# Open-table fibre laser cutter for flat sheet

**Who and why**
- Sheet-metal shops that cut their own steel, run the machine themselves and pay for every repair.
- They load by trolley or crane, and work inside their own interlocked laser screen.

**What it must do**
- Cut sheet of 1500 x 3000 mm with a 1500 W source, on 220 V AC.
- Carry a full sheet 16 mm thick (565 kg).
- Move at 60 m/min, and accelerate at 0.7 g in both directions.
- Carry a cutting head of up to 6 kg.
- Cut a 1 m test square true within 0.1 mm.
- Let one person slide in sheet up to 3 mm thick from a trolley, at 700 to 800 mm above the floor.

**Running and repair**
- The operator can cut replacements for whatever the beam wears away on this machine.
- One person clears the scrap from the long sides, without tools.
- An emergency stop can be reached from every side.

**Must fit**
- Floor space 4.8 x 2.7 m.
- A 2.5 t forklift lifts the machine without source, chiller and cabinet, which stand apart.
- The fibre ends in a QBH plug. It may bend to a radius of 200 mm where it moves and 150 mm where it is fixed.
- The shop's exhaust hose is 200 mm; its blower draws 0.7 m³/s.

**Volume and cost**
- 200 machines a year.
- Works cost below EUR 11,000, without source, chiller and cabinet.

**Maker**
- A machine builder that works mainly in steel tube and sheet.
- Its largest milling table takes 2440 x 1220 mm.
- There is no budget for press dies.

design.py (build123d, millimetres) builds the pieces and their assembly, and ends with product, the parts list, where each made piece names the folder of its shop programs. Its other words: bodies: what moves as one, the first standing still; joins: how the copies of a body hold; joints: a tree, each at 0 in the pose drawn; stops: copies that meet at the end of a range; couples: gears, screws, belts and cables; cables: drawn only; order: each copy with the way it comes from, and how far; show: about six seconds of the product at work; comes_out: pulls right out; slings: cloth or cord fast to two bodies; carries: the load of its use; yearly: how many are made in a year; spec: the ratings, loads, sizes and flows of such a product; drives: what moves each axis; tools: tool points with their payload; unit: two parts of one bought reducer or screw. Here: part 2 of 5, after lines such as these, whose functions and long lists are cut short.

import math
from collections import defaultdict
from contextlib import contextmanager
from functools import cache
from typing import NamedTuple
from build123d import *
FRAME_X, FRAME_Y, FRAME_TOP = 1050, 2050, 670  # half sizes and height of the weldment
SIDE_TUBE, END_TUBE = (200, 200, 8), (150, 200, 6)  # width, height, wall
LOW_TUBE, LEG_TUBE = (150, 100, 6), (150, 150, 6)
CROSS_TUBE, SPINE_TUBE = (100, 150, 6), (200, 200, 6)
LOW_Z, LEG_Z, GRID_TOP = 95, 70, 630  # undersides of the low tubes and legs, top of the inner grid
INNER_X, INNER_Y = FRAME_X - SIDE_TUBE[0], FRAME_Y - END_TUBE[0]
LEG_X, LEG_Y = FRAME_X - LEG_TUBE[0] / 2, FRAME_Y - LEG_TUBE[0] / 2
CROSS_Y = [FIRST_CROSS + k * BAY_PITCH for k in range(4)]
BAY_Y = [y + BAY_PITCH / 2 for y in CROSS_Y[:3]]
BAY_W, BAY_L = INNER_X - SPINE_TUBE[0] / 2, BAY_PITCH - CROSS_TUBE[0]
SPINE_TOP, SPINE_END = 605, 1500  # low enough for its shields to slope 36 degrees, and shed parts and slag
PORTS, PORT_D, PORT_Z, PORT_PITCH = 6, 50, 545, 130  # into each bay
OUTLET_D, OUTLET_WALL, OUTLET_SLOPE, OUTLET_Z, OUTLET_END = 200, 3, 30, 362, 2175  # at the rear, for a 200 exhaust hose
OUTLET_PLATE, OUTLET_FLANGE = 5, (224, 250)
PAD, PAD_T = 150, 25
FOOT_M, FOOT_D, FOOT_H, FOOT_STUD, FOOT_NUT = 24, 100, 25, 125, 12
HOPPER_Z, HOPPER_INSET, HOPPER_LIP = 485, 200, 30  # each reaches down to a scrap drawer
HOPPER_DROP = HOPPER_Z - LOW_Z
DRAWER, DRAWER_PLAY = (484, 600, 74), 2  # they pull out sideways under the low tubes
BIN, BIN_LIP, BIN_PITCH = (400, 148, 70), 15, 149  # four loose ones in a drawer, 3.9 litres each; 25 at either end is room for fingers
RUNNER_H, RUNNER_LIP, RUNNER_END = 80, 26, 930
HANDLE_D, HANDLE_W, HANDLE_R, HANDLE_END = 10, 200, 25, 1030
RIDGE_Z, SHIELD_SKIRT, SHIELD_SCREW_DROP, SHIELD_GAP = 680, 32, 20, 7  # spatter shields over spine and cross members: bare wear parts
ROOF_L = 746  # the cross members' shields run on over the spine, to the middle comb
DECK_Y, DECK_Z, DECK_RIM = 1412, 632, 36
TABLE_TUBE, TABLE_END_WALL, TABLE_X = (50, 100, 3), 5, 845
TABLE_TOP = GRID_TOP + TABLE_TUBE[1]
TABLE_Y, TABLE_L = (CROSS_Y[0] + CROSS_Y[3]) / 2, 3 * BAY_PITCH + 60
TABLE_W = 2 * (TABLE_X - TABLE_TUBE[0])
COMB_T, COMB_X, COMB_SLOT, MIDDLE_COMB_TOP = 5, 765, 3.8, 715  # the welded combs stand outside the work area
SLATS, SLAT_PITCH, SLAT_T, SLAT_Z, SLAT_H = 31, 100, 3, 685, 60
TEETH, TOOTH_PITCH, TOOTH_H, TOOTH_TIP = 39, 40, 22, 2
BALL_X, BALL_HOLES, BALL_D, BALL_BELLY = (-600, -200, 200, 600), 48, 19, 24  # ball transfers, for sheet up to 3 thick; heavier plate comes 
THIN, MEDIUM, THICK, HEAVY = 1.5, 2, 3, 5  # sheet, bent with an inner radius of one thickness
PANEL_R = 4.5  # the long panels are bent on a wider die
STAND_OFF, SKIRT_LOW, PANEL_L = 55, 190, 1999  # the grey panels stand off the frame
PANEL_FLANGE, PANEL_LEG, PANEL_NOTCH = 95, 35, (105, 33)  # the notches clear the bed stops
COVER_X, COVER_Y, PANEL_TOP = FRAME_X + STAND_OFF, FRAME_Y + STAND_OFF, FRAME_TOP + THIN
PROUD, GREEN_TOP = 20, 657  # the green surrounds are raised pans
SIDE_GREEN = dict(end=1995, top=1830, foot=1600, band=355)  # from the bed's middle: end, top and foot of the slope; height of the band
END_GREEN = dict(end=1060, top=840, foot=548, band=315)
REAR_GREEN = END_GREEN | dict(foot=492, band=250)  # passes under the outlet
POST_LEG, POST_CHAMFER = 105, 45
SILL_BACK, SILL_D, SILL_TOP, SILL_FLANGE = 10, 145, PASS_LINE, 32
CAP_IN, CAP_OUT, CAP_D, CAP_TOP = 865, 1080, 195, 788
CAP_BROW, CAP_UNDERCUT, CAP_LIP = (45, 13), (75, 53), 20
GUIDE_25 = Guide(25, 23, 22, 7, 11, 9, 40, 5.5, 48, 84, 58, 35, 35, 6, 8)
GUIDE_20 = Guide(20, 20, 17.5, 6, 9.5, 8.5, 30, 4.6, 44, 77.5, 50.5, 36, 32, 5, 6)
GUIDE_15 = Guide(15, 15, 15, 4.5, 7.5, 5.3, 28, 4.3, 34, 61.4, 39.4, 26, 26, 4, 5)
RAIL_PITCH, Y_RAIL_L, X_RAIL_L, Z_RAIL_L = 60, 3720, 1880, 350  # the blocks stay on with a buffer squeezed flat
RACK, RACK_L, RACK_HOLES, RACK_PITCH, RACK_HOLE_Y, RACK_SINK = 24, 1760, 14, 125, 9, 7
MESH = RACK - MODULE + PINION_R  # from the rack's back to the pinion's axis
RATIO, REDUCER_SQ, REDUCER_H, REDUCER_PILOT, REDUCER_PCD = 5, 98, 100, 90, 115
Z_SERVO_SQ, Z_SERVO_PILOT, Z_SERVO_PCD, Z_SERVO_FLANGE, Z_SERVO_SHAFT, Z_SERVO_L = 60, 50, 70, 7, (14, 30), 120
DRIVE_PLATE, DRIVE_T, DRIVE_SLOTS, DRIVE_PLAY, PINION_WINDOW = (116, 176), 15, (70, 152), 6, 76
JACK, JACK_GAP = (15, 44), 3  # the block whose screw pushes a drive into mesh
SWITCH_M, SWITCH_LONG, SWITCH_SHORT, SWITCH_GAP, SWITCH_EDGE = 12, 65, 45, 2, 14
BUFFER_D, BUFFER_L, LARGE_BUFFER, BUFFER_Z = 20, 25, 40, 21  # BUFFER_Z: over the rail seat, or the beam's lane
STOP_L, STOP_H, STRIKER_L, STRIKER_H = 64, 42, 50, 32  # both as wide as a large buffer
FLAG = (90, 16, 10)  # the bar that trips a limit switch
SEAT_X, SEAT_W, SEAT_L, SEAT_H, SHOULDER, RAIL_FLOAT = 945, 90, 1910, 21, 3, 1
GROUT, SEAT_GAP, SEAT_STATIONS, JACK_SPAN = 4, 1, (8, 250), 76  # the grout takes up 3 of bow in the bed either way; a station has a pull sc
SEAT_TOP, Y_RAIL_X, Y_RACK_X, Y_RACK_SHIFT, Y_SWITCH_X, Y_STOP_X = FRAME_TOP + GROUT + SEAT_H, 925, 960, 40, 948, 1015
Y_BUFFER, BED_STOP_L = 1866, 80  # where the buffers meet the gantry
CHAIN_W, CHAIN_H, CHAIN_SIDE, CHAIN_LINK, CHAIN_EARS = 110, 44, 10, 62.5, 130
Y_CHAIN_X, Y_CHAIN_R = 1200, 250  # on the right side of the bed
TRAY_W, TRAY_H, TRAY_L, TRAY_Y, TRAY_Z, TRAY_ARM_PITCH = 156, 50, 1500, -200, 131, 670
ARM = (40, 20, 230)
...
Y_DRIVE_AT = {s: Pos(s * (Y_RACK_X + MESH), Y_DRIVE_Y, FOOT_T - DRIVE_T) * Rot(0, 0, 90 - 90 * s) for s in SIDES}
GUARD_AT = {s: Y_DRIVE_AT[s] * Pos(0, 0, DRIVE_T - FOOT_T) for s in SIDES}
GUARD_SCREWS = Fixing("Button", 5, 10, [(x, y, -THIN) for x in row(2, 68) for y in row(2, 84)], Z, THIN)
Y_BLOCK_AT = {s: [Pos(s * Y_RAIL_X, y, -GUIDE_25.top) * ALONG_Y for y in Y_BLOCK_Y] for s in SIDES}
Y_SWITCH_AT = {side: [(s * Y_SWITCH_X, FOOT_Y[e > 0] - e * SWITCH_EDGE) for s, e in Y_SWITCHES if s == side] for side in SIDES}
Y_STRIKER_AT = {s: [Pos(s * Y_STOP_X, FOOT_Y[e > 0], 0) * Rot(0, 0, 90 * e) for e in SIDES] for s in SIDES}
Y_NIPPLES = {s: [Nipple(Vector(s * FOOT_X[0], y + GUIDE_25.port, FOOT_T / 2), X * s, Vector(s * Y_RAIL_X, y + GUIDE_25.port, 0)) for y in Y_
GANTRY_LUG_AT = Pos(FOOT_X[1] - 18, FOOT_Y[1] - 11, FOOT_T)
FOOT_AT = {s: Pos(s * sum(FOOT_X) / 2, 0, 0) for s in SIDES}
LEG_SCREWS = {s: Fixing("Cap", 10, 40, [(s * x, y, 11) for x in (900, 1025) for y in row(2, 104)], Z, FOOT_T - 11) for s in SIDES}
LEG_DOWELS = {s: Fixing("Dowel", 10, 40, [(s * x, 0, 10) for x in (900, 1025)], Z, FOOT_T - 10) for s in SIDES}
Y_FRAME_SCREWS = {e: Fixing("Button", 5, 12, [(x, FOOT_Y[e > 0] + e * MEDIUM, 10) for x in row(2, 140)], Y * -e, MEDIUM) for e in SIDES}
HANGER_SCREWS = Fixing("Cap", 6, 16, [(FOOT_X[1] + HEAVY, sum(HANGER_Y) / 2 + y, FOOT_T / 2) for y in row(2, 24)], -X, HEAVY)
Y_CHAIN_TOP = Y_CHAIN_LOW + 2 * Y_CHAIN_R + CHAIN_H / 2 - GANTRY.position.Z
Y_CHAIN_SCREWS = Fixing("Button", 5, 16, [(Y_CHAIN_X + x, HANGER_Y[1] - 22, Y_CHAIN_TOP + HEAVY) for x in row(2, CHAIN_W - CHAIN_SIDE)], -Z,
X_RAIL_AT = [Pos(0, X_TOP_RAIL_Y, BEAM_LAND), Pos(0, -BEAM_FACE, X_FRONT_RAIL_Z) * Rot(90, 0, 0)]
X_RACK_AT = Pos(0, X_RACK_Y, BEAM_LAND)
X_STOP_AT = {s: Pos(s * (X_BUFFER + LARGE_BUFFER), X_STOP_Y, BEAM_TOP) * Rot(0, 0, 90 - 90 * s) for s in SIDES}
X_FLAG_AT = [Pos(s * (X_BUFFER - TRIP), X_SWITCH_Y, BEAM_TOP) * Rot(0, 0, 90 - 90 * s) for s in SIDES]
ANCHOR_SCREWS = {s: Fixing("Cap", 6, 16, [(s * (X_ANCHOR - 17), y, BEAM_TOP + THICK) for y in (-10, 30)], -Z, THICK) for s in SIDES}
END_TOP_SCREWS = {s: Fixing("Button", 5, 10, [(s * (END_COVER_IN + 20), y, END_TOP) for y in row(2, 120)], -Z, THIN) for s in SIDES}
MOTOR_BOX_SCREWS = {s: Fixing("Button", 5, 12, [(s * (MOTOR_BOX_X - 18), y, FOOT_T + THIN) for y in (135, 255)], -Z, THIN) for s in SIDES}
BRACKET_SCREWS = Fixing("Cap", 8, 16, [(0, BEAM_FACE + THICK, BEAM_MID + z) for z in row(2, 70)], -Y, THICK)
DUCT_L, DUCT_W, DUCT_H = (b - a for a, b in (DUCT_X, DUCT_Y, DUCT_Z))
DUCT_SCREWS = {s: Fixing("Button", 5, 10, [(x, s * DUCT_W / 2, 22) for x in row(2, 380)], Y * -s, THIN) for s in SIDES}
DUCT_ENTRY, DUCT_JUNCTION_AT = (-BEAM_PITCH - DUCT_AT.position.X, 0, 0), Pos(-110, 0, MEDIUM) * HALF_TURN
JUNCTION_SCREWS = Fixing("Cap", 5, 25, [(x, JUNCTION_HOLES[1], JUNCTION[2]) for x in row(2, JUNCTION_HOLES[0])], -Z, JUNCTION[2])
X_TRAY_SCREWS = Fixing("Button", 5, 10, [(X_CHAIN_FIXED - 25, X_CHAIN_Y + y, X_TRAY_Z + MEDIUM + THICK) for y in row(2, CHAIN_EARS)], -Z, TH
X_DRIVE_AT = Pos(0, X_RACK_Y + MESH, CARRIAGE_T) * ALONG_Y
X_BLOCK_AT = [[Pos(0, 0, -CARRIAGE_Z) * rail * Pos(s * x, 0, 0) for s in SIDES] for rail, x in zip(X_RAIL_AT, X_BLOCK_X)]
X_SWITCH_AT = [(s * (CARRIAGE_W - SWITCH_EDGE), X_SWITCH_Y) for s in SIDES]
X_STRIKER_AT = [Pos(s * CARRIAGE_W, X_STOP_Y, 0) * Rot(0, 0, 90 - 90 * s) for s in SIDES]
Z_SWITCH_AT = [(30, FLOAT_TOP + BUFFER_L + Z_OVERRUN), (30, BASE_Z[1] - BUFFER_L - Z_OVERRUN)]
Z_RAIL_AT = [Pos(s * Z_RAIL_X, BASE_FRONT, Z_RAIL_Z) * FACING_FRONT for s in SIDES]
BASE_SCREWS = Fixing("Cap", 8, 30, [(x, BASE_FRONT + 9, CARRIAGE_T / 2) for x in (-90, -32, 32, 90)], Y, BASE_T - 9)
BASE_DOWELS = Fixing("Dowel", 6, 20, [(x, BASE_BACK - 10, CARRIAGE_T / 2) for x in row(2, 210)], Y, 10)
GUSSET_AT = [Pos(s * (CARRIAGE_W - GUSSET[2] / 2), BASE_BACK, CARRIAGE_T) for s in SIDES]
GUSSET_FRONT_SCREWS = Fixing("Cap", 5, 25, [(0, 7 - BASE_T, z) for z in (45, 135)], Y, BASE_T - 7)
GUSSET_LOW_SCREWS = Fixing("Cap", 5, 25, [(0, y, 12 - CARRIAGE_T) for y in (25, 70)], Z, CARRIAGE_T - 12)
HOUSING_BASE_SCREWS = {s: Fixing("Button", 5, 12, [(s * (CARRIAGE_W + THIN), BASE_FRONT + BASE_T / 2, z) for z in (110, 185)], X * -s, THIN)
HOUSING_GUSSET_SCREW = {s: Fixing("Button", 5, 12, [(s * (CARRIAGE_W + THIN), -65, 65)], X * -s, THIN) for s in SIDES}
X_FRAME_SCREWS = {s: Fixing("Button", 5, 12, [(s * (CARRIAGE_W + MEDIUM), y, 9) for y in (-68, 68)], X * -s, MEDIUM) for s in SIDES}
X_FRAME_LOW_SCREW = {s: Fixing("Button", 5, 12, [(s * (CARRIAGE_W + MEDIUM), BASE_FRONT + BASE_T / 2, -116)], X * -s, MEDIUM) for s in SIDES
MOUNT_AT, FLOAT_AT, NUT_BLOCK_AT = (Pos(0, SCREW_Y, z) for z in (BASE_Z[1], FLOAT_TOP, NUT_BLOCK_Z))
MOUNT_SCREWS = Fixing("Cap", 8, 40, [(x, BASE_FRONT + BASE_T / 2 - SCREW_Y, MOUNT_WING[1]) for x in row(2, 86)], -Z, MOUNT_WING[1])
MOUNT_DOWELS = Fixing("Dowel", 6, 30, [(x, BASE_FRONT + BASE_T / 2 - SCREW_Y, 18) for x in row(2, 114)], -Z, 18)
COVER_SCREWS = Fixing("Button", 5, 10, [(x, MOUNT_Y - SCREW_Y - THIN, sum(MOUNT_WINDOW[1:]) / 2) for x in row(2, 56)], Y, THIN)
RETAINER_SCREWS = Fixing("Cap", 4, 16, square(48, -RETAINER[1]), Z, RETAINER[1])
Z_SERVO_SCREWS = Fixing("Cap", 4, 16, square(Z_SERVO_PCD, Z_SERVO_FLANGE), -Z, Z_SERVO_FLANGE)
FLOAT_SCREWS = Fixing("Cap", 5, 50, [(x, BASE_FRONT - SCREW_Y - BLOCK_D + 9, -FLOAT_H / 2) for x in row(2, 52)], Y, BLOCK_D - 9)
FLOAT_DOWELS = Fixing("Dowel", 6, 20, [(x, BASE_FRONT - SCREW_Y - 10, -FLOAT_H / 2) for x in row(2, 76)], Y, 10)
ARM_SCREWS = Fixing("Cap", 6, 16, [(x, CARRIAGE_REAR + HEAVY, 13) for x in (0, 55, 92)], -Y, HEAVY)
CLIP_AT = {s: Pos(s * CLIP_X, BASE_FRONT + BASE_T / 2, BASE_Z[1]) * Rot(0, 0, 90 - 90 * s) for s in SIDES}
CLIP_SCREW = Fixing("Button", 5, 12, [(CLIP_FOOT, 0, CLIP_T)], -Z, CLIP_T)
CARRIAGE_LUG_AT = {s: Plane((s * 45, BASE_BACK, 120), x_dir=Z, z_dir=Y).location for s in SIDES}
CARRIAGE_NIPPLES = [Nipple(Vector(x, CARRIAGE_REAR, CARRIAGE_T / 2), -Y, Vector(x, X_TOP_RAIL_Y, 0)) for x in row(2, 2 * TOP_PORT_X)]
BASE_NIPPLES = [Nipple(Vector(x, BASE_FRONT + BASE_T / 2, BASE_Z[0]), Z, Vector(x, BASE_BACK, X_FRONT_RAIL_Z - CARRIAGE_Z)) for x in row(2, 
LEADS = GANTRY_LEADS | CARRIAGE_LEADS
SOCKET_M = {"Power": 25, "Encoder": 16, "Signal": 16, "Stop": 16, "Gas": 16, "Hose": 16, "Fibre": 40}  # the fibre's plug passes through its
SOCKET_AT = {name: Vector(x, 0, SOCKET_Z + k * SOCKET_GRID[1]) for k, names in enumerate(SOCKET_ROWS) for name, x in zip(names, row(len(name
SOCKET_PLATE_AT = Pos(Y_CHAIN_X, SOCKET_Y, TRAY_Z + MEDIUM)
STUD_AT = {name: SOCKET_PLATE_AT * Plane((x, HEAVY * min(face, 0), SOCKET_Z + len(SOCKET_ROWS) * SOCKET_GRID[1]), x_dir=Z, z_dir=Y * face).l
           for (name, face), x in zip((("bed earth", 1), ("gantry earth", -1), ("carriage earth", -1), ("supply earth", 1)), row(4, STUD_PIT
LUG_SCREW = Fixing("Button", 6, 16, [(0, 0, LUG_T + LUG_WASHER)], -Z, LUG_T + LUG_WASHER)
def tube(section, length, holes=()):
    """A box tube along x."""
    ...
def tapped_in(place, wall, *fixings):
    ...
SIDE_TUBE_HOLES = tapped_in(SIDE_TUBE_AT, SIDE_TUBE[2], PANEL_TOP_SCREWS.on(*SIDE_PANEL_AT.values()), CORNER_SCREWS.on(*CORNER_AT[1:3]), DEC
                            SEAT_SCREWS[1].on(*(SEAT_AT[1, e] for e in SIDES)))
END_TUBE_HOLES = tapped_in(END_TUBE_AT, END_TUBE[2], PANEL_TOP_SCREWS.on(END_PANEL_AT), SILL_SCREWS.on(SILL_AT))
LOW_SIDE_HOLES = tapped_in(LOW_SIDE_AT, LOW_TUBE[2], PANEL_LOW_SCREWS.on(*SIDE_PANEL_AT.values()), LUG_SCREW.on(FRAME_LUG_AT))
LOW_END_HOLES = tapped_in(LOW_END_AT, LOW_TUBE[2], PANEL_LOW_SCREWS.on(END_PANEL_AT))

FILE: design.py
CROSS_HOLES = tapped_in(CROSS_AT, CROSS_TUBE[2], TABLE_SCREW, ROOF_SCREWS.on(ROOF_AT))
SPINE_HOLES = tapped_in(SPINE_AT, SPINE_TUBE[2], *(SHIELD_SCREWS.on(Pos(0, y, 0) * side) for y in BAY_Y for side in BOTH))
SPINE_HOLES += [hole for s in SIDES for hole in bores("drill", [(y + k - SPINE_AT.position.Y, s * SPINE_TUBE[0] / 2, PORT_Z - SPINE_AT.position.Z) for y in BAY_Y for k in row(PORTS, PORT_PITCH)], Y * -s, PORT_D, SPINE_TUBE[2])]
TABLE_SIDE_HOLES = [hole for s, d in ((1, 16), (-1, LOOSE[TABLE_SCREW.d])) for hole in bores("drill", [(y - TABLE_Y, 0, s * TABLE_TUBE[1] / 2) for y in CROSS_Y], Z * -s, d, TABLE_TUBE[2])]
TABLE_END_HOLES = BALL_SCREWS.on(*BALL_AT).tapped(TABLE_END_WALL) + bores("drill", [at.position for at in BALL_AT], -Z, BALL_BELLY + 1, TABLE_END_WALL)
PAD_HOLES = bores("tap", [(0, 0, PAD_T)], -Z, FOOT_M, PAD_T)
ARM_HOLES = TRAY_SCREWS.on(Pos(Y_CHAIN_X - FRAME_X - ARM[2] / 2, 0, ARM[1] / 2)).tapped(ARM[1])


def make_side_tube():
    return tube(SIDE_TUBE, 2 * FRAME_Y, SIDE_TUBE_HOLES)


def make_end_tube():
    return tube(END_TUBE, 2 * INNER_X, END_TUBE_HOLES)


def make_low_side_tube():
    return tube(LOW_TUBE, 2 * INNER_Y, LOW_SIDE_HOLES)


def make_low_end_tube():
    return tube(LOW_TUBE, 2 * LEG_X - LEG_TUBE[0], LOW_END_HOLES)


def make_tie_tube():
    return tube(LOW_TUBE, 2 * LEG_X - LEG_TUBE[0])


def make_leg():
    return tube(LEG_TUBE, FRAME_TOP - SIDE_TUBE[1] - LEG_Z)


def make_post():
    return tube(LOW_TUBE, FRAME_TOP - SIDE_TUBE[1] - LOW_Z - LOW_TUBE[1])


def make_cross_member():
    return tube(CROSS_TUBE, BAY_W, CROSS_HOLES)


def make_spine():
    return tube(SPINE_TUBE, SPINE_END - SPINE_START, SPINE_HOLES)


def make_spine_cap():
    """Closes the fume duct's front end"""
    with BuildPart() as cap:
        with BuildSketch():
            RectangleRounded(*SPINE_TUBE[:2], 2 * SPINE_TUBE[2])
        extrude(amount=OUTLET_PLATE)
    return cap.part


def make_outlet_plate():
    """Its hole is flush with the duct's floor, so that no dust lodges before it"""
    with BuildPart() as plate:
        with BuildSketch():
            RectangleRounded(*OUTLET_FLANGE, 20)
            Circle(SPINE_TUBE[1] / 2 - SPINE_TUBE[2], mode=Mode.SUBTRACT)
        extrude(amount=OUTLET_PLATE)
    return plate.part


def mitred_pipe(length, start, end):
    with BuildPart() as pipe:
        rod(OUTLET_D, -OUTLET_D, length + OUTLET_D)
        rod(OUTLET_D - 2 * OUTLET_WALL, -OUTLET_D, length + OUTLET_D, mode=Mode.SUBTRACT)
        for z, mitre, keep in ((0, start, Keep.TOP), (length, end, Keep.BOTTOM)):
            split(bisect_by=Plane.XY.offset(z).rotated((0, -mitre, 0)), keep=keep)
    return pipe.part


ELBOW_WAY, ELBOW_START = Y.rotate(Axis.X, -OUTLET_SLOPE), Vector(0, SPINE_END + OUTLET_PLATE, SPINE_AT.position.Z)
ELBOW = ((OUTLET_Z - ELBOW_START.Z) / ELBOW_WAY.Z, -OUTLET_SLOPE, -OUTLET_SLOPE / 2)  # length and the two mitres
SPIGOT_START = ELBOW_START + ELBOW_WAY * ELBOW[0]
SPIGOT = (OUTLET_END - SPIGOT_START.Y, OUTLET_SLOPE / 2, 0)


def make_outlet_elbow():
    return mitred_pipe(*ELBOW)


def make_outlet_spigot():
    return mitred_pipe(*SPIGOT)


def make_foot_pad():
    with BuildPart() as pad:
        Box(PAD, PAD, PAD_T, align=LOW)
        drill(PAD_HOLES)
    return pad.part


def make_tray_arm():
    with BuildPart() as arm:
        Box(ARM[2], ARM[0], ARM[1])
        drill(ARM_HOLES)
    return arm.part


def seat_holes(side, end):
    local = lambda fixing, *places: fixing.on(*places).seen_from(SEAT_AT[side, end])
    screws = [local(Y_RAIL_SCREWS, Y_RAIL_AT[side]), local(RACK_SCREWS, Y_RACK_AT[side, end])] + [local(FLAG_SCREWS, at) for key, at in Y_FLAG_AT.items() if key == (side, end)]
    return [
        *(hole for f in screws for hole in f.tapped() if abs(hole.at.X) < SEAT_L / 2), *local(RACK_DOWEL, Y_RACK_AT[side, end]).reamed_together(),
        *SEAT_SCREWS[side]._replace(grip=SEAT_SCREWS[side].grip - GROUT).clear(PULL_SINK, PULL_HOLE),
        *bores("tap", [(x, y, SEAT_H) for x, y, _ in SEAT_JACKS.at], -Z, SEAT_JACKS.d, SEAT_H),
    ]


SEAT_SHOULDER = {s: sorted((s * (SEAT_X - Y_RACK_X), s * (SEAT_X - Y_RAIL_X - GUIDE_25.width / 2 - RAIL_FLOAT * (s < 0)))) for s in SIDES}


def rail_seat(side, end):
    """The racks and the right rail lie against its shoulder; the left rail stands off, and follows the gantry."""
    with BuildPart() as seat:
        Box(SEAT_L, SEAT_W, SEAT_H, align=LOW)
        block(about(0, SEAT_L), SEAT_SHOULDER[side], (SEAT_H, SEAT_H + SHOULDER))
        drill(seat_holes(side, end))
    return seat.part


def make_left_hand_rail_seat():
    return rail_seat(-1, -1)


def make_right_hand_rail_seat():
    return rail_seat(1, -1)


def make_left_rear_rail_seat():
    return rail_seat(-1, 1)


def make_right_rear_rail_seat():
    return rail_seat(1, 1)


def make_grout():
    """Under both halves of a seat, round their waxed screws"""
    with BuildPart() as grout:
        Box(2 * SEAT_L + SEAT_GAP, SEAT_W, GROUT, align=LOW)
        for fixing in (SEAT_SCREWS[1], SEAT_JACKS):
            spots = fixing.on(*(SEAT_AT[1, e] for e in SIDES)).seen_from(GROUT_AT).at
            drill(bores("drill", [(x, y, 0) for x, y, _ in spots], Z, CLEARANCE[fixing.d], GROUT))
    return grout.part


BUFFER_STUD, LARGE_BUFFER_STUD = (Fixing("Buffer", d, length, [(0, 0, 0)], -Z, 0) for d, length in ((6, 10), (8, 12)))
STOP_BUFFER_AT = Pos(0, 0, BUFFER_Z) * Rot(0, -90, 0)
BED_STOP_HOLES = LARGE_BUFFER_STUD.on(STOP_BUFFER_AT).tapped()


def make_bed_stop():
    """Welded on the side tube, outside the seat"""
    with BuildPart() as stop:
        block((0, BED_STOP_L), about(0, LARGE_BUFFER), (FRAME_TOP - SEAT_TOP, BUFFER_Z + LARGE_BUFFER / 2))
        drill(BED_STOP_HOLES)
    return stop.part


def hopper_plate(width):
    slope = Vector(0, -HOPPER_INSET, HOPPER_DROP)
    half, way = width / 2 - 2 * MEDIUM, slope.normalized()
    outline = [(half, 0), (-half, 0), (HOPPER_INSET - half, -slope.length), (half - HOPPER_INSET, -slope.length)]
    with BuildPart() as plate:
        pan(Plane((0, 0, 0), x_dir=-X, z_dir=way.cross(X)), outline, {0: [(HOPPER_LIP * way.Z, -HOPPER_LIP * way.Y)]}, MEDIUM)
    return plate.part


def make_hopper_side():
    return hopper_plate(BAY_L)


def make_hopper_end():
    return hopper_plate(BAY_W)


def make_drawer_runner():
    """A channel under the hopper's rim and the low side tube"""
    length, half = RUNNER_END - RUNNER_START, RUNNER_H / 2
    with BuildPart() as runner:
        pan(Plane.XY, [(0, -half), (length, -half), (length, half), (0, half)], {k: [(0, RUNNER_LIP)] for k in (0, 2, 3)}, MEDIUM)
    return runner.part


def make_scrap_drawer():
    x, y, height = DRAWER[0] / 2, DRAWER[1] / 2, DRAWER[2]
    with BuildPart() as drawer:
        pan(Plane.XY, [(-x, -y), (x, -y), (x, y), (-x, y)], {k: [(0, height)] for k in range(4)}, MEDIUM)
    return drawer.part


def make_scrap_bin():
    """Stands loose in a drawer, and is lifted by the lips at its ends"""
    x, y, height = BIN[0] / 2, BIN[1] / 2, BIN[2]
    wall, lip = [(0, height)], [(BIN_LIP, height)]
    with BuildPart() as scrap_bin:
        pan(Plane.XY, [(-x, -y), (x, -y), (x, y), (-x, y)], {0: wall, 1: wall + lip, 2: wall, 3: wall + lip}, THIN)
    return scrap_bin.part


def make_drawer_handle():
    half = HANDLE_W / 2
    with BuildPart() as handle:
        with BuildLine() as path:
            FilletPolyline((0, -half), (HANDLE_L, -half), (HANDLE_L, half), (0, half), radius=HANDLE_R)
        with BuildSketch(Plane((0, -half, 0), z_dir=X)):
            Circle(HANDLE_D / 2)
        sweep(path=path.line)
    return handle.part


def make_spine_shield():
    edge, crest = SPINE_TUBE[0] / 2 + MEDIUM, SHIELD_GAP / 2
    with BuildPart() as shield:
        strip([(edge, SPINE_TOP - SHIELD_SKIRT), (edge, SPINE_TOP + MEDIUM), (crest, RIDGE_Z), (crest, SPINE_TOP)], MEDIUM, about(0, BAY_L - 10), Plane.XZ)
        drill(SHIELD_SCREWS.clear())
    return shield.part


def make_cross_shield():
    edge, skirt = CROSS_TUBE[0] / 2 + MEDIUM, GRID_TOP - SHIELD_SKIRT
    with BuildPart() as shield:
        strip([(edge, skirt), (edge, GRID_TOP + MEDIUM), (0, RIDGE_Z), (-edge, GRID_TOP + MEDIUM), (-edge, skirt)], MEDIUM, about(0, ROOF_L))
        block((-ROOF_L / 2, SPINE_TUBE[0] / 2 + 10 - ROOF_AT.position.X), about(0, 2 * edge), (skirt, SPINE_TOP + 1), Mode.SUBTRACT)  # clears the spine and its welds
        drill(ROOF_SCREWS.clear())
    return shield.part


DECK_AT = Pos(0, (DECK_Y + INNER_Y) / 2, DECK_Z)


def make_rear_deck():
    half = (INNER_Y - DECK_Y) / 2 - 2
    with BuildPart() as deck:
        pan(Plane.XY, [(-INNER_X, -half), (INNER_X, -half), (INNER_X, half), (-INNER_X, half)], {k: [(0, DECK_RIM)] for k in range(4)}, THIN, PANEL_R)
        drill([hole for s in SIDES for hole in DECK_SCREWS[s].seen_from(DECK_AT).clear()])
    return deck.part


# ================================================================ table
def make_table_side():
    return tube(TABLE_TUBE, TABLE_L, TABLE_SIDE_HOLES)


def make_table_end():
    return tube((*TABLE_TUBE[:2], TABLE_END_WALL), TABLE_W, TABLE_END_HOLES)


def comb(length, low, top):
    with BuildPart() as part:
        with BuildSketch():
            Rectangle(length, top - low, align=(Align.CENTER, Align.MIN))
            with Locations((0, SLAT_Z - low)), GridLocations(SLAT_PITCH, 1, SLATS, 1):
                Rectangle(COMB_SLOT, SLAT_H, align=(Align.CENTER, Align.MIN), mode=Mode.SUBTRACT)
        extrude(amount=COMB_T)
    return part.part


def make_slat_comb():
    """Left bare, so that slats and sheet are earthed through it."""
    return comb(TABLE_L - 2 * TABLE_TUBE[0], GRID_TOP, TABLE_TOP)


def make_middle_comb():
    """Stands loose on the spine, between its shields; the beam wears it, and it is changed with the slats."""
    return comb(TABLE_L - 2 * TABLE_TUBE[0] - 2, SPINE_TOP, MIDDLE_COMB_TOP)


def make_slat():
    half, valley = TABLE_W / 2 - 3, SLAT_H - TOOTH_H
    edge = [(TEETH * TOOTH_PITCH / 2, valley)]
    for x in row(TEETH, TOOTH_PITCH)[::-1]:
        edge += [(x + TOOTH_TIP / 2, SLAT_H), (x - TOOTH_TIP / 2, SLAT_H), (x - TOOTH_PITCH / 2, valley)]
    with BuildPart() as slat:
        sheet([(-half, 0), (half, 0), (half, valley), *edge, (-half, valley)], SLAT_T)
    return slat.part


# ================================================================ covers of the bed
def grey_panel(holes):
    inner = STAND_OFF - THIN
    with BuildPart() as panel:
        strip([(PANEL_FLANGE, PANEL_TOP), (0, PANEL_TOP), (0, SKIRT_LOW), (inner, SKIRT_LOW), (inner, SKIRT_LOW - PANEL_LEG)], THIN, about(0, PANEL_L), radius=PANEL_R)
        for s in SIDES:
            block((s * PANEL_L / 2, s * (PANEL_L / 2 - PANEL_NOTCH[0])), (PANEL_FLANGE - PANEL_NOTCH[1], PANEL_FLANGE), (FRAME_TOP, PANEL_TOP), Mode.SUBTRACT)
        drill(PANEL_TOP_SCREWS.clear() + PANEL_LOW_SCREWS.clear() + GREEN_SCREWS.clear() + holes)
    return panel.part


def make_grey_panel():
    """One makes the front; two make a side, whose length exceeds the sheet"""
    return grey_panel([])


def make_rear_panel():
    return grey_panel(bores("drill", [(0, 0, OUTLET_Z)], Y, OUTLET_D + 6, THIN) + bores("drill", [STOP_SOCKET_AT.position], Y, SOCKET_M["Stop"] + 0.5, THIN))


def surround(outline):
    """A raised pan in front of a grey panel; outline as seen from outside."""
    face = Plane((0, -PROUD, 0), x_dir=-X, z_dir=Y)
    behind = [(-x, z) for x, z in outline[::-1]]
    with BuildPart() as part:
        pan(face, behind, {k: [(0, PROUD)] for k in range(len(outline))}, THIN, PANEL_R)
    return part.part


def ear(sizes, shift=0):
    end, top, foot = (sizes[k] - shift for k in ("end", "top", "foot"))
    return [(end, SKIRT_LOW), (end, GREEN_TOP), (top, GREEN_TOP), (foot, sizes["band"])]


def side_outline():
    return [(-PANEL_L / 2, SKIRT_LOW), *ear(SIDE_GREEN, (PANEL_L + 1) / 2), (-PANEL_L / 2, SIDE_GREEN["band"])]


def flipped(outline):
    return [(-x, z) for x, z in outline[::-1]]


def make_right_hand_surround():
    return surround(side_outline())


def make_left_hand_surround():
    return surround(flipped(side_outline()))


def make_end_surround():
    return surround(ear(END_GREEN) + flipped(ear(END_GREEN)))


def make_rear_surround():
    return surround(ear(REAR_GREEN) + flipped(ear(REAR_GREEN)))


POST_OUTLINE = [(0, POST_LEG), (0, POST_CHAMFER), (POST_CHAMFER, 0), (POST_LEG, 0)]


def make_corner_post():
    with BuildPart() as post:
        strip(POST_OUTLINE, THIN, (SKIRT_LOW, FRAME_TOP), Plane.XY)
    return post.part


def make_button_post():
    with BuildPart() as post:
        add(make_corner_post())
        drill(bores("drill", [STOP_BUTTON_AT.position], turned(STOP_BUTTON_AT, -Z), 16.2, THIN))  # IEC 60947-5-1 panel hole
    return post.part


def make_corner_plate():
    with BuildPart() as plate:
        sheet([*POST_OUTLINE, (POST_LEG, POST_LEG)], THIN, Plane.XY.offset(FRAME_TOP))
        drill(CORNER_SCREWS.clear())
    return plate.part


def make_corner_stay():
    """Closes the post's foot, and bears on the leg under a kick"""
    notch = STAND_OFF - 1
    with BuildPart() as stay:
        sheet([*POST_OUTLINE, (POST_LEG, notch), (notch, notch), (notch, POST_LEG)], THIN, Plane.XY.offset(SKIRT_LOW - THIN))
    return stay.part


def make_sill():
    with BuildPart() as sill:
        strip([(SILL_D + SILL_FLANGE, PANEL_TOP), (SILL_D, PANEL_TOP), (SILL_D, SILL_TOP), (0, SILL_TOP), (0, PANEL_TOP)], THIN, about(0, 2 * CAP_IN), radius=PANEL_R)
        drill(SILL_SCREWS.clear())
    return sill.part


CAP_ROOF = [(CAP_D, CAP_TOP), (CAP_BROW[0], CAP_TOP), (0, CAP_TOP - CAP_BROW[1]), (0, PANEL_TOP)]
CAP_W = CAP_OUT - CAP_IN - 2 * THIN


def make_cap_hood():
    with BuildPart() as hood:
        strip([(CAP_D, CAP_TOP - CAP_LIP), *CAP_ROOF], THIN, about(0, CAP_W))
    return hood.part


def make_cap_cheek():
    with BuildPart() as cheek:
        sheet([*CAP_ROOF, (CAP_D - CAP_UNDERCUT[0], PANEL_TOP), (CAP_D, CAP_TOP - CAP_UNDERCUT[1])], THIN, Plane.YZ)
    return cheek.part


def channel(width, height, span, t):
    strip([(-width / 2, height), (-width / 2, 0), (width / 2, 0), (width / 2, height)], t, span)


def make_y_chain_tray():
    with BuildPart() as tray:
        channel(TRAY_W, TRAY_H, about(0, TRAY_L), MEDIUM)
        drill(TRAY_SCREWS.on(*(Pos(x, 0, 0) * ALONG_Y for x in row(3, TRAY_ARM_PITCH))).clear())
    return tray.part


def make_socket_plate():
    """The leads from cabinet, source, chiller and gas end here"""
    width, height, foot = SOCKET_PLATE
    with BuildPart() as plate:
        strip([(-foot, 0), (0, 0), (0, height)], HEAVY, about(0, width))
        drill(SOCKET_PLATE_SCREWS.on(Pos(0, ARM_Y[5] - SOCKET_Y, -MEDIUM)).clear())
        drill([Bore("drill", at, -Y, SOCKET_M[LEADS[name][2]] + 0.5, HEAVY) for name, at in SOCKET_AT.items()])
        drill([hole for at in STUD_AT.values() for hole in LUG_SCREW.on(at).seen_from(SOCKET_PLATE_AT).pierced(CLEARANCE[6], HEAVY)])
    return plate.part


# ================================================================ gantry
RIB_X = row(6, BEAM_PITCH)
STATION_X = row(7, BEAM_PITCH)
SLOT_COVER = (1600, 44)
SLOT_COVER_SCREWS = Fixing("Button", 5, 10, [(x, 0, BEAM_TOP + THIN) for x in RIB_X], -Z, THIN)
FRONT_LAND = (X_FRONT_RAIL_Z - 20, X_FRONT_RAIL_Z + 15)
REST_PAD, REST_AT = 30, [(x, 275) for x in (RIB_X[0], RIB_X[-1])]  # it lies on these and the land while its back is milled
FRONT_SHOULDER = X_FRONT_RAIL_Z - GUIDE_20.width / 2
REAR_SHOULDER = X_TOP_RAIL_Y + GUIDE_20.width / 2
BEAM_HOLES = [
    *(hole for rail in X_RAIL_AT for hole in X_RAIL_SCREWS.on(rail).tapped()),
    *RACK_SCREWS.on(X_RACK_AT).tapped(), *SLOT_COVER_SCREWS.tapped(),
    *RACK_DOWEL.on(X_RACK_AT).reamed_together(),
    *STOP_SCREWS.on(*X_STOP_AT.values()).tapped(BEAM_WALL), *FLAG_SCREWS.on(*X_FLAG_AT).tapped(BEAM_WALL),
    *(hole for s in SIDES for hole in ANCHOR_SCREWS[s].tapped(BEAM_WALL) + LEG_SCREWS[s].tapped(BEAM_FLOOR)),
    *(hole for s in SIDES for hole in bores("ream", LEG_DOWELS[s].deeper(LEG_DOWELS[s].grip), Z, LEG_DOWELS[s].d, BEAM_FLOOR)),
    *BRACKET_SCREWS.on(*(Pos(x, 0, 0) for x in BRACKET_X)).tapped(),
]
CLAMP_HOLES = (bores("drill", [(x, 0, BEAM_LOW) for x in STATION_X[1:-1]], Z, CLEARANCE[6], BEAM_WALL)  # hold it down on the mill
               + bores("drill", [(x + CORE_HOLE, -BEAM_Y, CORE_HOLE_Z) for x in STATION_X[::2]], Y, CLEARANCE[6], BEAM_WALL))


@cache
def beam_outside():
    """The beam as it leaves the sand, parted on y = 0, with stock on top, soles, front land and pads."""
    top, sole = BEAM_LAND + SHOULDER + BEAM_STOCK + 1, FOOT_T - BEAM_STOCK - 1
    half = [(BEAM_LEG_X, BEAM_LOW), (BEAM_LEG_X, sole), (BEAM_X, sole), (BEAM_X, top)]
    with BuildPart() as casting:
        with BuildSketch(Plane.XZ) as side:
            Polygon(*half, *flipped(half), align=None)
            fillet(side.vertices().filter_by(lambda v: abs(v.Y - BEAM_LOW) < 1), 40)
        extrude(amount=BEAM_Y, both=True, taper=BEAM_DRAFT)
        with BuildSketch(Plane.XZ.offset(BEAM_Y)):
            with Locations((0, sum(FRONT_LAND) / 2)):
                RectangleRounded(X_RAIL_L + 40, FRONT_LAND[1] - FRONT_LAND[0], 8)
            with Locations(*REST_AT):
                Circle(REST_PAD / 2)
        extrude(amount=BEAM_FACE - BEAM_Y + SHOULDER + BEAM_STOCK, taper=BEAM_DRAFT)
        with BuildSketch(Plane.XZ.offset(-BEAM_Y)):
            with Locations(*((x, BEAM_MID) for x in BRACKET_X)):
                RectangleRounded(*BRACKET_PAD, 8)
        extrude(amount=-(BEAM_FACE - BEAM_Y + BEAM_STOCK), taper=BEAM_DRAFT)
        sides = casting.faces().filter_by(Plane.XZ).sort_by(SortBy.AREA)[-2:]
        fillet([edge for face in sides for wire in face.inner_wires() for edge in wire.edges()], CAST_R)
    return casting.part

@cache
def beam_core(prints=10):
    """The hollow of box and legs, in one piece; the openings in front, back, top and both ends carry its prints."""
    half_w, floor, roof, end = BEAM_Y - BEAM_WALL, BEAM_LOW + BEAM_WALL, BEAM_TOP - BEAM_WALL, BEAM_X + prints
    with BuildPart() as core:
        with BuildSketch(Plane.YZ):
            with Locations((0, (floor + roof) / 2)):
                RectangleRounded(2 * half_w, roof - floor, 12)
        extrude(amount=end, both=True)
        with BuildSketch(*(Plane.YZ.offset(x - RIB_T / 2) for x in RIB_X)):
            with Locations((0, (floor + roof) / 2)):
                Rectangle(2 * BEAM_Y, roof - floor + BEAM_WALL)
                RectangleRounded(2 * half_w - 6, roof - floor - 30, 12, mode=Mode.SUBTRACT)
        extrude(amount=RIB_T, mode=Mode.SUBTRACT)
        flanks = core.faces().filter_by(Plane.YZ).filter_by(lambda face: abs(face.center().X) < BEAM_X)
        fillet([edge for face in flanks for edge in face.outer_wire().edges()], CAST_R - 1)
        for s in SIDES:
            with BuildSketch(Plane.YZ.offset(s * (BEAM_LEG_X + BEAM_WALL))):
                with Locations((0, (FOOT_T + BEAM_FLOOR + BEAM_LOW) / 2)):
                    RectangleRounded(2 * half_w, BEAM_LOW - FOOT_T - BEAM_FLOOR, 10)
            extrude(amount=s * (end - BEAM_LEG_X - BEAM_WALL))
            fillet(core.edges(Select.LAST).group_by(Axis.X)[-(s < 0)], CAST_R)
        with BuildSketch(Plane.XY.offset(BEAM_LOW)):
            with Locations(*((x, 0) for x in row(2, BEAM_LEG_X + BEAM_X))):
                RectangleRounded(*CORE_TIE, 15)
        extrude(amount=BEAM_WALL)
        with BuildSketch(Plane.XZ):
            with Locations(*((x, (FOOT_T + BEAM_TOP) / 2) for x in row(2, 2 * BEAM_X + END_PRINT + prints))):
                Rectangle(END_PRINT, BEAM_TOP - FOOT_T)
        extrude(amount=half_w + prints, both=True, taper=2)
        with BuildSketch(Plane.XZ):
            with Locations(*((x, CORE_HOLE_Z) for x in STATION_X)):
                Circle(CORE_HOLE / 2)
        extrude(amount=BEAM_Y + prints)
        with BuildSketch(Plane.XZ):
            with Locations(*((x, BEAM_MID) for x in STATION_X)):
                RectangleRounded(*BEAM_WINDOW, 15)
        extrude(amount=-BEAM_Y - prints)
        with BuildSketch(Plane.XY.offset(BEAM_MID + 50)):
            with Locations(*((x, 0) for x in STATION_X[1:-1])):
                SlotOverall(*BEAM_SLOT)
        extrude(amount=BEAM_LAND + SHOULDER + BEAM_STOCK + prints - BEAM_MID - 50)
    return core.part


def make_beam():
    length, above, off = about(0, 2 * BEAM_X + 2), BEAM_LAND + 20, BEAM_FACE + 20
    with BuildPart() as beam:
        add(beam_outside())
        add(beam_core(), mode=Mode.SUBTRACT)
        block(length, (-off, off), (0, FOOT_T), Mode.SUBTRACT)  # soles
        block(length, (-off, off), (BEAM_LAND + SHOULDER, above), Mode.SUBTRACT)
        block(length, (X_RACK_Y, REAR_SHOULDER), (BEAM_LAND, above), Mode.SUBTRACT)  # seats of rack and top rail
        block(length, (X_RACK_Y + RACK, X_LAND_Y), (BEAM_TOP, above), Mode.SUBTRACT)  # the pinion's lane
        block(length, (-off, -BEAM_FACE - SHOULDER), (BEAM_LOW, above), Mode.SUBTRACT)
        block(length, (-off, -BEAM_FACE), (FRONT_SHOULDER, FRONT_LAND[1] + 2 * CAST_R), Mode.SUBTRACT)  # seat of the front rail
        block(length, (BEAM_FACE, off), (BEAM_LOW, above), Mode.SUBTRACT)  # pads
        drill(BEAM_HOLES + CLAMP_HOLES)
    return beam.part


def make_slot_cover():
    """Shuts the beam's top slots, keeping fingers and fume from the X pinion"""
    with BuildPart() as cover:
        with BuildSketch(Plane.XY.offset(BEAM_TOP)):
            RectangleRounded(*SLOT_COVER, 5)
        extrude(amount=THIN)
        drill(SLOT_COVER_SCREWS.clear())
    return cover.part


def foot_holes(side):
    local = FOOT_AT[side].inverse()
    drive = local * Y_DRIVE_AT[side]
    return [
        *Y_BLOCK_SCREWS.on(*(local * at for at in Y_BLOCK_AT[side])).clear(FOOT_T - Y_BLOCK_SCREWS.grip),
        *LEG_SCREWS[side].on(local).clear(FOOT_T - LEG_SCREWS[side].grip),
        *LEG_DOWELS[side].on(local).located(),
        *bores("drill", [drive.position], -Z, PINION_WINDOW, FOOT_T - DRIVE_T),
        *CLAMP_SCREWS.on(drive).tapped(FOOT_T - DRIVE_T),
        *JACK_SCREWS.on(drive * JACK_AT).tapped(FOOT_T - DRIVE_T),
        *bores("tap", GUARD_SCREWS.on(local * GUARD_AT[side]).deeper(THIN + FOOT_T - DRIVE_T), -Z, GUARD_SCREWS.d, FOOT_T - DRIVE_T),
        *MOTOR_BOX_SCREWS[side].on(local).tapped(),
        *bores("tap", [(x - FOOT_AT[side].position.X, y, FOOT_T) for x, y in Y_SWITCH_AT[side]], -Z, SWITCH_M, FOOT_T),
        *(hole for e in SIDES for hole in Y_FRAME_SCREWS[e].tapped()),
        *(hole for at in Y_STRIKER_AT[side] for hole in STRIKER_SCREWS.on(local * at).tapped()),
        *(hole._replace(at=hole.at + local.position) for nipple in Y_NIPPLES[side] for hole in nipple.holes()),
        *(HANGER_SCREWS.on(local).tapped() + LUG_SCREW.on(local * GANTRY_LUG_AT).tapped() if side > 0 else []),
    ]


FOOT_W = FOOT_X[1] - FOOT_X[0]
FOOT_POCKET = (Y_RACK_X + MESH - sum(FOOT_X) / 2 - DRIVE_PLATE[0] / 2 - JACK_GAP, DRIVE_PLATE[1] + 4)  # inner wall, width


def foot_plate(side):
    with BuildPart() as plate:
        with BuildSketch() as outline:
            with Locations((0, sum(FOOT_Y) / 2)):
                RectangleRounded(FOOT_W, FOOT_Y[1] - FOOT_Y[0], 10)
            with Locations((side * (FOOT_EAR[0] - sum(FOOT_X) / 2 - FOOT_EAR[1] / 2), Y_DRIVE_Y)):
                RectangleRounded(FOOT_EAR[1], FOOT_EAR[1], 6)
            fillet(outline.vertices().filter_by(lambda v: abs(side * v.X - FOOT_W / 2) < 0.1 and abs(v.Y - Y_DRIVE_Y) < FOOT_EAR[1]), 11)
        extrude(amount=FOOT_T)
        with BuildSketch(Plane.XY.offset(FOOT_T)):  # the drive plate slides in this step
            with Locations((side * (FOOT_POCKET[0] + FOOT_W / 2), Y_DRIVE_Y)):
                RectangleRounded(FOOT_W, FOOT_POCKET[1], 11)
        extrude(amount=-DRIVE_T, mode=Mode.SUBTRACT)
        drill(foot_holes(side))
    return plate.part


def make_left_foot_plate():
    return foot_plate(-1)


def make_right_foot_plate():
    return foot_plate(1)


def make_pinion_guard():
    """Hangs under a foot plate and keeps fingers out of the mesh"""
    (inner, outer), half, (notch, lip) = GUARD_X, GUARD_W / 2, GUARD_NOTCH
    with BuildPart() as guard:
        pan(Plane((0, 0, 0), x_dir=X, z_dir=-Z), [(inner, -half), (outer, -half), (outer, half), (inner, half)], {k: [(0, lip if k == 3 else GUARD_DROP)] for k in range(4)}, THIN)
        block((inner, notch), (-half, half), (-GUARD_DROP, -lip), Mode.SUBTRACT)
        drill(bores("drill", [(0, 0, 0)], -Z, PINION_WINDOW, THIN) + GUARD_SCREWS.clear())
    return guard.part


DRIVE_PLATE_HOLES = REDUCER_SCREWS.on(Pos(0, 0, DRIVE_T)).clear(DRIVE_T - REDUCER_SCREWS.grip) + bores("seat", [(0, 0, DRIVE_T)], -Z, REDUCER_PILOT, DRIVE_T)


def make_drive_plate():
    with BuildPart() as plate:
        with BuildSketch():
            RectangleRounded(*DRIVE_PLATE, 12)
            with GridLocations(*DRIVE_SLOTS, 2, 2):
                SlotCenterToCenter(DRIVE_PLAY, CLEARANCE[8], mode=Mode.SUBTRACT)
        extrude(amount=DRIVE_T)
        drill(DRIVE_PLATE_HOLES)
    return plate.part


JACK_HOLES = JACK_SCREWS.clear() + bores("tap", [(JACK[0] / 2, 0, JACK[0] / 2)], -X, 6, JACK[0])


def make_jack_block():
    with BuildPart() as jack:
        Box(JACK[0], JACK[1], JACK[0], align=LOW)
        drill(JACK_HOLES)
    return jack.part


STOP_HOLES = STOP_SCREWS.clear(STOP_H - STOP_SCREWS.grip) + BED_STOP_HOLES
STRIKER_HOLES = STRIKER_SCREWS.clear(STRIKER_H - STRIKER_SCREWS.grip)
FLAG_HOLES = FLAG_SCREWS.clear(d=CLEARANCE[5])


def make_end_stop():
    with BuildPart() as stop:
        block((0, STOP_L), about(0, LARGE_BUFFER), (0, STOP_H))
        drill(STOP_HOLES)
    return stop.part


def make_striker():
    """Backs a bellows frame where the buffer meets it"""
    with BuildPart() as striker:
        block((-STRIKER_L, 0), about(0, LARGE_BUFFER), (-STRIKER_H, 0))
        drill(STRIKER_HOLES)
    return striker.part


def make_switch_flag():
    with BuildPart() as flag:
        block((0, FLAG[0]), about(0, FLAG[1]), (0, FLAG[2]))
        drill(FLAG_HOLES)
    return flag.part


def make_y_bellows_frame():
    """Straddles seat, rail and rack."""
    half, (low, top), middle = FOOT_W / 2, Y_BELLOWS_Z, sum(FOOT_X) / 2
    left, right, roof = SEAT_X - SEAT_W / 2 - 4 - middle, SEAT_X + SEAT_W / 2 + 4 - middle, RACK + 2 - GUIDE_25.top
    with BuildPart() as frame:
        sheet([(-half, low), (left, low), (left, roof), (right, roof), (right, low), (half, low), (half, top), (-half, top)], -MEDIUM, Plane.XZ)
        drill(bores("drill", [(x, 0, z) for x, _, z in Y_FRAME_SCREWS[1].at], Y, CLEARANCE[5], MEDIUM))
    return frame.part


def beam_saddle(front, roof, tongue, tip):
    """The lower edge of a plate that straddles the beam, from its front hem to its rear one."""
    hem, rear_hem, _ = X_BELLOWS_Z
    return [(X_BELLOWS_Y[0], hem), (front, hem), (front, roof), (tongue[0], roof), (tongue[0], tip), (tongue[1], tip), (tongue[1], roof),
            (BEAM_FACE + 6, roof), (BEAM_FACE + 6, rear_hem), (X_BELLOWS_Y[1], rear_hem), (X_BELLOWS_Y[1], X_BELLOWS_Z[2])]


def bellows_anchor(side):
    """Holds the far end of an X bellows, and the top of the end cover."""
    top, neck = END_TOP - THIN, END_STEP - 10
    outline = [*beam_saddle(-BEAM_FACE, BEAM_LAND + 20, (X_RACK_Y + RACK + 4, X_LAND_Y - 4), BEAM_TOP + THICK), (neck, X_BELLOWS_Z[2]), (neck, top), (-neck, top), (-neck, X_BELLOWS_Z[2]), (X_BELLOWS_Y[0], X_BELLOWS_Z[2])]
    with BuildPart() as anchor:
        pan(Plane.YZ, outline, {4: [(0, -30)], 12: [(0, END_COVER_IN + 35 - X_ANCHOR)]}, THICK)
        local = Pos(-X_ANCHOR, 0, 0)
        drill(ANCHOR_SCREWS[1].on(local).clear() + END_TOP_SCREWS[1].on(local).pierced(CLINCH[5][0], THICK))
        if side < 0:
            mirror(about=Plane.YZ, mode=Mode.REPLACE)
    return anchor.part


END_ROOF = [(END_REAR, END_BOX_TOP), (END_STEP, END_BOX_TOP), (END_STEP, END_TOP), (END_FRONT + END_CHAMFER, END_TOP), (END_FRONT, END_TOP - END_CHAMFER)]
END_OUTLINE = {s: [(END_REAR, END_LOW[s]), *END_ROOF, (END_FRONT, END_LOW[s])] for s in SIDES}


def end_cover_band(side):
    """Wraps the beam's end; behind the beam it reaches inward over the motor."""
    with BuildPart() as band:
        strip(END_OUTLINE[side], THIN, (MOTOR_BOX_X, END_COVER_OUT[side] - THIN))
        block((0, END_COVER_IN), (END_FRONT, MOTOR_BOX_Y), (END_LOW[side], END_TOP), Mode.SUBTRACT)
        block((0, FOOT_X[1] + 4), (END_FRONT, END_REAR), (END_LOW[side], FOOT_T + 3), Mode.SUBTRACT)
        drill(END_TOP_SCREWS[1].clear())
        if side < 0:
            mirror(about=Plane.YZ, mode=Mode.REPLACE)
    return band.part


def end_cover_cheek(side):
    with BuildPart() as cheek:
        sheet(END_OUTLINE[side], THIN, Plane.YZ)
    return cheek.part


def motor_cheek(side):
    with BuildPart() as cheek:
        strip([(-32, FOOT_T), (0, FOOT_T), (0, END_BOX_TOP)], THIN, (-END_REAR + MEDIUM, -MOTOR_BOX_Y), Plane.XZ)
        drill(MOTOR_BOX_SCREWS[1].on(Pos(-MOTOR_BOX_X, 0, 0)).clear())
        if side < 0:
            mirror(about=Plane.YZ, mode=Mode.REPLACE)
    return cheek.part


def make_left_bellows_anchor():
    return bellows_anchor(-1)


def make_right_bellows_anchor():
    return bellows_anchor(1)


def make_left_cover_band():
    return end_cover_band(-1)


def make_right_cover_band():
    return end_cover_band(1)


def make_left_cover_cheek():
    return end_cover_cheek(-1)


def make_right_cover_cheek():
    return end_cover_cheek(1)


def make_left_motor_cheek():
    return motor_cheek(-1)


def make_right_motor_cheek():
    return motor_cheek(1)


HANGER_AT = Pos(FOOT_X[1], 0, 0)


def make_chain_hanger():
    with BuildPart() as hanger:
        strip([(0, FOOT_T - 2), (0, Y_CHAIN_TOP), (Y_CHAIN_X + CHAIN_W / 2 + 5 - FOOT_X[1], Y_CHAIN_TOP)], HEAVY, (-HANGER_Y[1], -HANGER_Y[0]), Plane.XZ)
        drill(HANGER_SCREWS.seen_from(HANGER_AT).clear() + Y_CHAIN_SCREWS.seen_from(HANGER_AT).clear())
    return hanger.part


def make_tray_bracket():
    """Hangs the X chain's tray, and the duct, behind the beam"""
    back, (low, high) = X_CHAIN_Y - TRAY_W / 2, about(BEAM_MID, BRACKET_PAD[1] - 10)
    outline = [(BEAM_FACE, high), (BEAM_FACE, low), (back - 40, X_TRAY_Z + 6), (back, X_TRAY_Z + 6), (back, X_TRAY_Z + TRAY_H), (back - 10, DUCT_Z[0]), (DUCT_Y[0] + 15, DUCT_Z[0])]
    with BuildPart() as bracket:
        pan(Plane.YZ.offset(-25), outline, {k: [(0, 45)] for k in (0, 3, 5)}, THICK)
        drill(BRACKET_SCREWS.clear())
    return bracket.part


X_TRAY_AT = Pos(0, X_CHAIN_Y, X_TRAY_Z)


def make_x_chain_tray():
    with BuildPart() as tray:
        channel(TRAY_W, TRAY_H, X_TRAY_X, MEDIUM)
        drill(X_TRAY_SCREWS.seen_from(X_TRAY_AT).pierced(CLINCH[5][0], MEDIUM))
    return tray.part


def make_duct_floor():
    with BuildPart() as floor:
        channel(DUCT_W - 2 * THIN, 34, about(0, DUCT_L - 10), MEDIUM)
        drill([hole for s in SIDES for hole in DUCT_SCREWS[s].pierced(CLINCH[5][0], MEDIUM)])
        drill(JUNCTION_SCREWS.on(DUCT_JUNCTION_AT).pierced(CLINCH[5][0], MEDIUM) + bores("drill", [DUCT_ENTRY], Z, GROMMET[0], MEDIUM))
    return floor.part


def make_duct_hood():
    """The long green cover. It stands just behind the carriage's path, and covers the gantry's distributor."""
    half = DUCT_W / 2
    with BuildPart() as hood:
        strip([(half, 0), (half, DUCT_H), (-half, DUCT_H), (-half, 0)], THIN, about(0, DUCT_L - 2 * THIN), radius=DUCT_R - THIN)
        drill([hole for s in SIDES for hole in DUCT_SCREWS[s].clear()])
    return hood.part


def make_duct_end():
    with BuildPart() as end:
        with BuildSketch(Plane.YZ) as outline:
            Rectangle(DUCT_W, DUCT_H, align=(Align.CENTER, Align.MIN))
            fillet(outline.vertices().group_by(Axis.Y)[-1], DUCT_R)
            with Locations((0, DUCT_H / 2)):
                RectangleRounded(*DUCT_MOUTH, 6, mode=Mode.SUBTRACT)
        extrude(amount=THIN)
    return end.part


# ================================================================ carriage and slide
CARRIAGE_HOLES = [
    *X_BLOCK_SCREWS.on(*X_BLOCK_AT[0]).clear(CARRIAGE_T - X_BLOCK_SCREWS.grip),
    *bores("drill", [X_DRIVE_AT.position], -Z, PINION_WINDOW, CARRIAGE_T),
    *CLAMP_SCREWS.on(X_DRIVE_AT).tapped(CARRIAGE_T),
    *JACK_SCREWS.on(X_DRIVE_AT * JACK_AT).tapped(),
    *GUSSET_LOW_SCREWS.on(*GUSSET_AT).clear(CARRIAGE_T - GUSSET_LOW_SCREWS.grip),
    *bores("tap", [(x, y, CARRIAGE_T) for x, y in X_SWITCH_AT], -Z, SWITCH_M, CARRIAGE_T),
    *STRIKER_SCREWS.on(*X_STRIKER_AT).tapped(CARRIAGE_T), *(hole for nipple in CARRIAGE_NIPPLES for hole in nipple.holes()),
    *BASE_SCREWS.tapped(), *BASE_DOWELS.reamed(pointed=True), *ARM_SCREWS.tapped(), *X_FRAME_SCREWS[-1].tapped(), *X_FRAME_SCREWS[1].tapped(),
]


def make_carriage_plate():
    with BuildPart() as plate:
        block(about(0, 2 * CARRIAGE_W), (BASE_BACK, CARRIAGE_REAR), (0, CARRIAGE_T))
        drill(CARRIAGE_HOLES)
    return plate.part


BASE_HOLES = [
    *X_BLOCK_SCREWS.on(*X_BLOCK_AT[1]).clear(BASE_T - X_BLOCK_SCREWS.grip),
    *BASE_SCREWS.clear(BASE_T - BASE_SCREWS.grip),
    *GUSSET_FRONT_SCREWS.on(*GUSSET_AT).clear(BASE_T - GUSSET_FRONT_SCREWS.grip),
    *Z_RAIL_SCREWS.on(*Z_RAIL_AT).tapped(), *FLOAT_SCREWS.on(FLOAT_AT).tapped(BASE_T), *MOUNT_SCREWS.on(MOUNT_AT).tapped(), *CLIP_SCREW.on(*CLIP_AT.values()).tapped(),
    *bores("tap", [(x, BASE_FRONT, z) for x, z in Z_SWITCH_AT], Y, SWITCH_M, BASE_T),
    *(hole for s in SIDES for hole in HOUSING_BASE_SCREWS[s].tapped() + X_FRAME_LOW_SCREW[s].tapped()),
    *BASE_DOWELS.located(), *FLOAT_DOWELS.on(FLOAT_AT).reamed(), *MOUNT_DOWELS.on(MOUNT_AT).reamed(pointed=True),
    *LUG_SCREW.on(*CARRIAGE_LUG_AT.values()).tapped(BASE_T), *(hole for nipple in BASE_NIPPLES for hole in nipple.holes()),
]
Z_SHOULDER_X = (Z_RAIL_X - GUIDE_15.width / 2 - Z_SHOULDER[0], Z_RAIL_X - GUIDE_15.width / 2)


def make_z_base():
    with BuildPart() as base:
        block(about(0, 2 * CARRIAGE_W), (BASE_FRONT, BASE_BACK), BASE_Z)
        for s in SIDES:
            block([s * x for x in Z_SHOULDER_X], (BASE_FRONT - Z_SHOULDER[1], BASE_FRONT), BASE_Z)
        drill(BASE_HOLES)
    return base.part


GUSSET_OUTLINE = [(0, 0), (GUSSET[0], 0), (GUSSET[0], 25), (25, GUSSET[1]), (0, GUSSET[1])]
GUSSET_HOLES = GUSSET_FRONT_SCREWS.tapped() + GUSSET_LOW_SCREWS.tapped() + HOUSING_GUSSET_SCREW[1].seen_from(GUSSET_AT[1]).tapped(GUSSET[2])


def make_gusset():
    with BuildPart() as gusset:
        sheet(GUSSET_OUTLINE, GUSSET[2], Plane.YZ.offset(-GUSSET[2] / 2))
        drill(GUSSET_HOLES)
    return gusset.part


TOP_BUFFER_AT = [Pos(x, 0, 0) * Rot(180, 0, 0) for x in row(2, 2 * Z_BUFFER_X)]
LOW_BUFFER_AT = [Pos(x, 0, 0) for x in row(2, 2 * Z_BUFFER_X)]
MOUNT_FACES = (MOUNT_Y - SCREW_Y, BASE_BACK - SCREW_Y)
MOUNT_THROAT, MOUNT_SHOULDER, MOUNT_PILOT_H = 34, 24, 4
MOUNT_RELIEF = (10, 6)  # over the dowel's slot, which is then short enough for its cutter
MOUNT_PIN, MOUNT_SLOT = MOUNT_DOWELS.located(MOUNT_WING[1])
MOUNT_HOLES = [
    *bores("seat", [(0, 0, 0)], Z, FIXED_BEARING[1], 2 * FIXED_BEARING[2] - PAIR_PROUD, False),  # two 7001
    *bores("drill", [(0, 0, 0)], Z, MOUNT_SHOULDER, MOUNT_WINDOW[1]),
    *bores("seat", [(0, 0, MOUNT_H)], -Z, Z_SERVO_PILOT, MOUNT_PILOT_H, False),  # pilot of a 60 servo flange
    *bores("drill", [(0, 0, MOUNT_H)], -Z, MOUNT_THROAT, MOUNT_H - MOUNT_WINDOW[2] + 1),
    *MOUNT_SCREWS.clear(), *RETAINER_SCREWS.tapped(), *BUFFER_STUD.on(*TOP_BUFFER_AT).tapped(), *Z_SERVO_SCREWS.on(Pos(0, 0, MOUNT_H)).tapped(),
    MOUNT_PIN, MOUNT_SLOT._replace(depth=MOUNT_WING[1] - MOUNT_RELIEF[1]), *bores("sink", [MOUNT_SLOT.at + Z * MOUNT_WING[1]], -Z, *MOUNT_RELIEF, False),
    *COVER_SCREWS.tapped(),
]


def make_z_motor_mount():
    """Carries the screw's fixed bearings below, and the servo on top"""
    width, low, high = MOUNT_WINDOW
    with BuildPart() as mount:
        block(about(0, 2 * MOUNT_WING[0]), MOUNT_FACES, (0, MOUNT_WING[1]))
        block(about(0, 2 * MOUNT_NECK), MOUNT_FACES, (0, MOUNT_H))
        with BuildSketch(Plane.XZ.offset(-width / 2)):  # the coupling is reached from the front
            with Locations((0, (low + high) / 2)):
                RectangleRounded(width, high - low, 7)
        extrude(amount=width / 2 - MOUNT_FACES[0], mode=Mode.SUBTRACT)
        drill(MOUNT_HOLES)
    return mount.part


def make_coupling_cover():
    """Keeps fingers from lock nut and coupling"""
    _, low, high = MOUNT_WINDOW
    with BuildPart() as cover:
        with BuildSketch(Plane.XZ.offset(-MOUNT_FACES[0])):
            with Locations((0, (low + high) / 2)):
                RectangleRounded(2 * MOUNT_NECK + 4, high - low + 12, 4)
        extrude(amount=THIN)
        drill(COVER_SCREWS.clear())
    return cover.part


RETAINER_HOLES = RETAINER_SCREWS.clear() + bores("drill", [(0, 0, -RETAINER[1])], Z, RETAINER[2], RETAINER[1])


def make_bearing_retainer():
    with BuildPart() as retainer:
        with BuildSketch():
            RectangleRounded(RETAINER[0], RETAINER[0], 4)
        extrude(amount=-RETAINER[1])
        drill(RETAINER_HOLES)
    return retainer.part


def make_bearing_spacer():
    with BuildPart() as spacer:
        rod(SPACER[0], 0, SPACER[1])
        rod(JOURNAL[0] + SPACER_PLAY, 0, SPACER[1], mode=Mode.SUBTRACT)
    return spacer.part
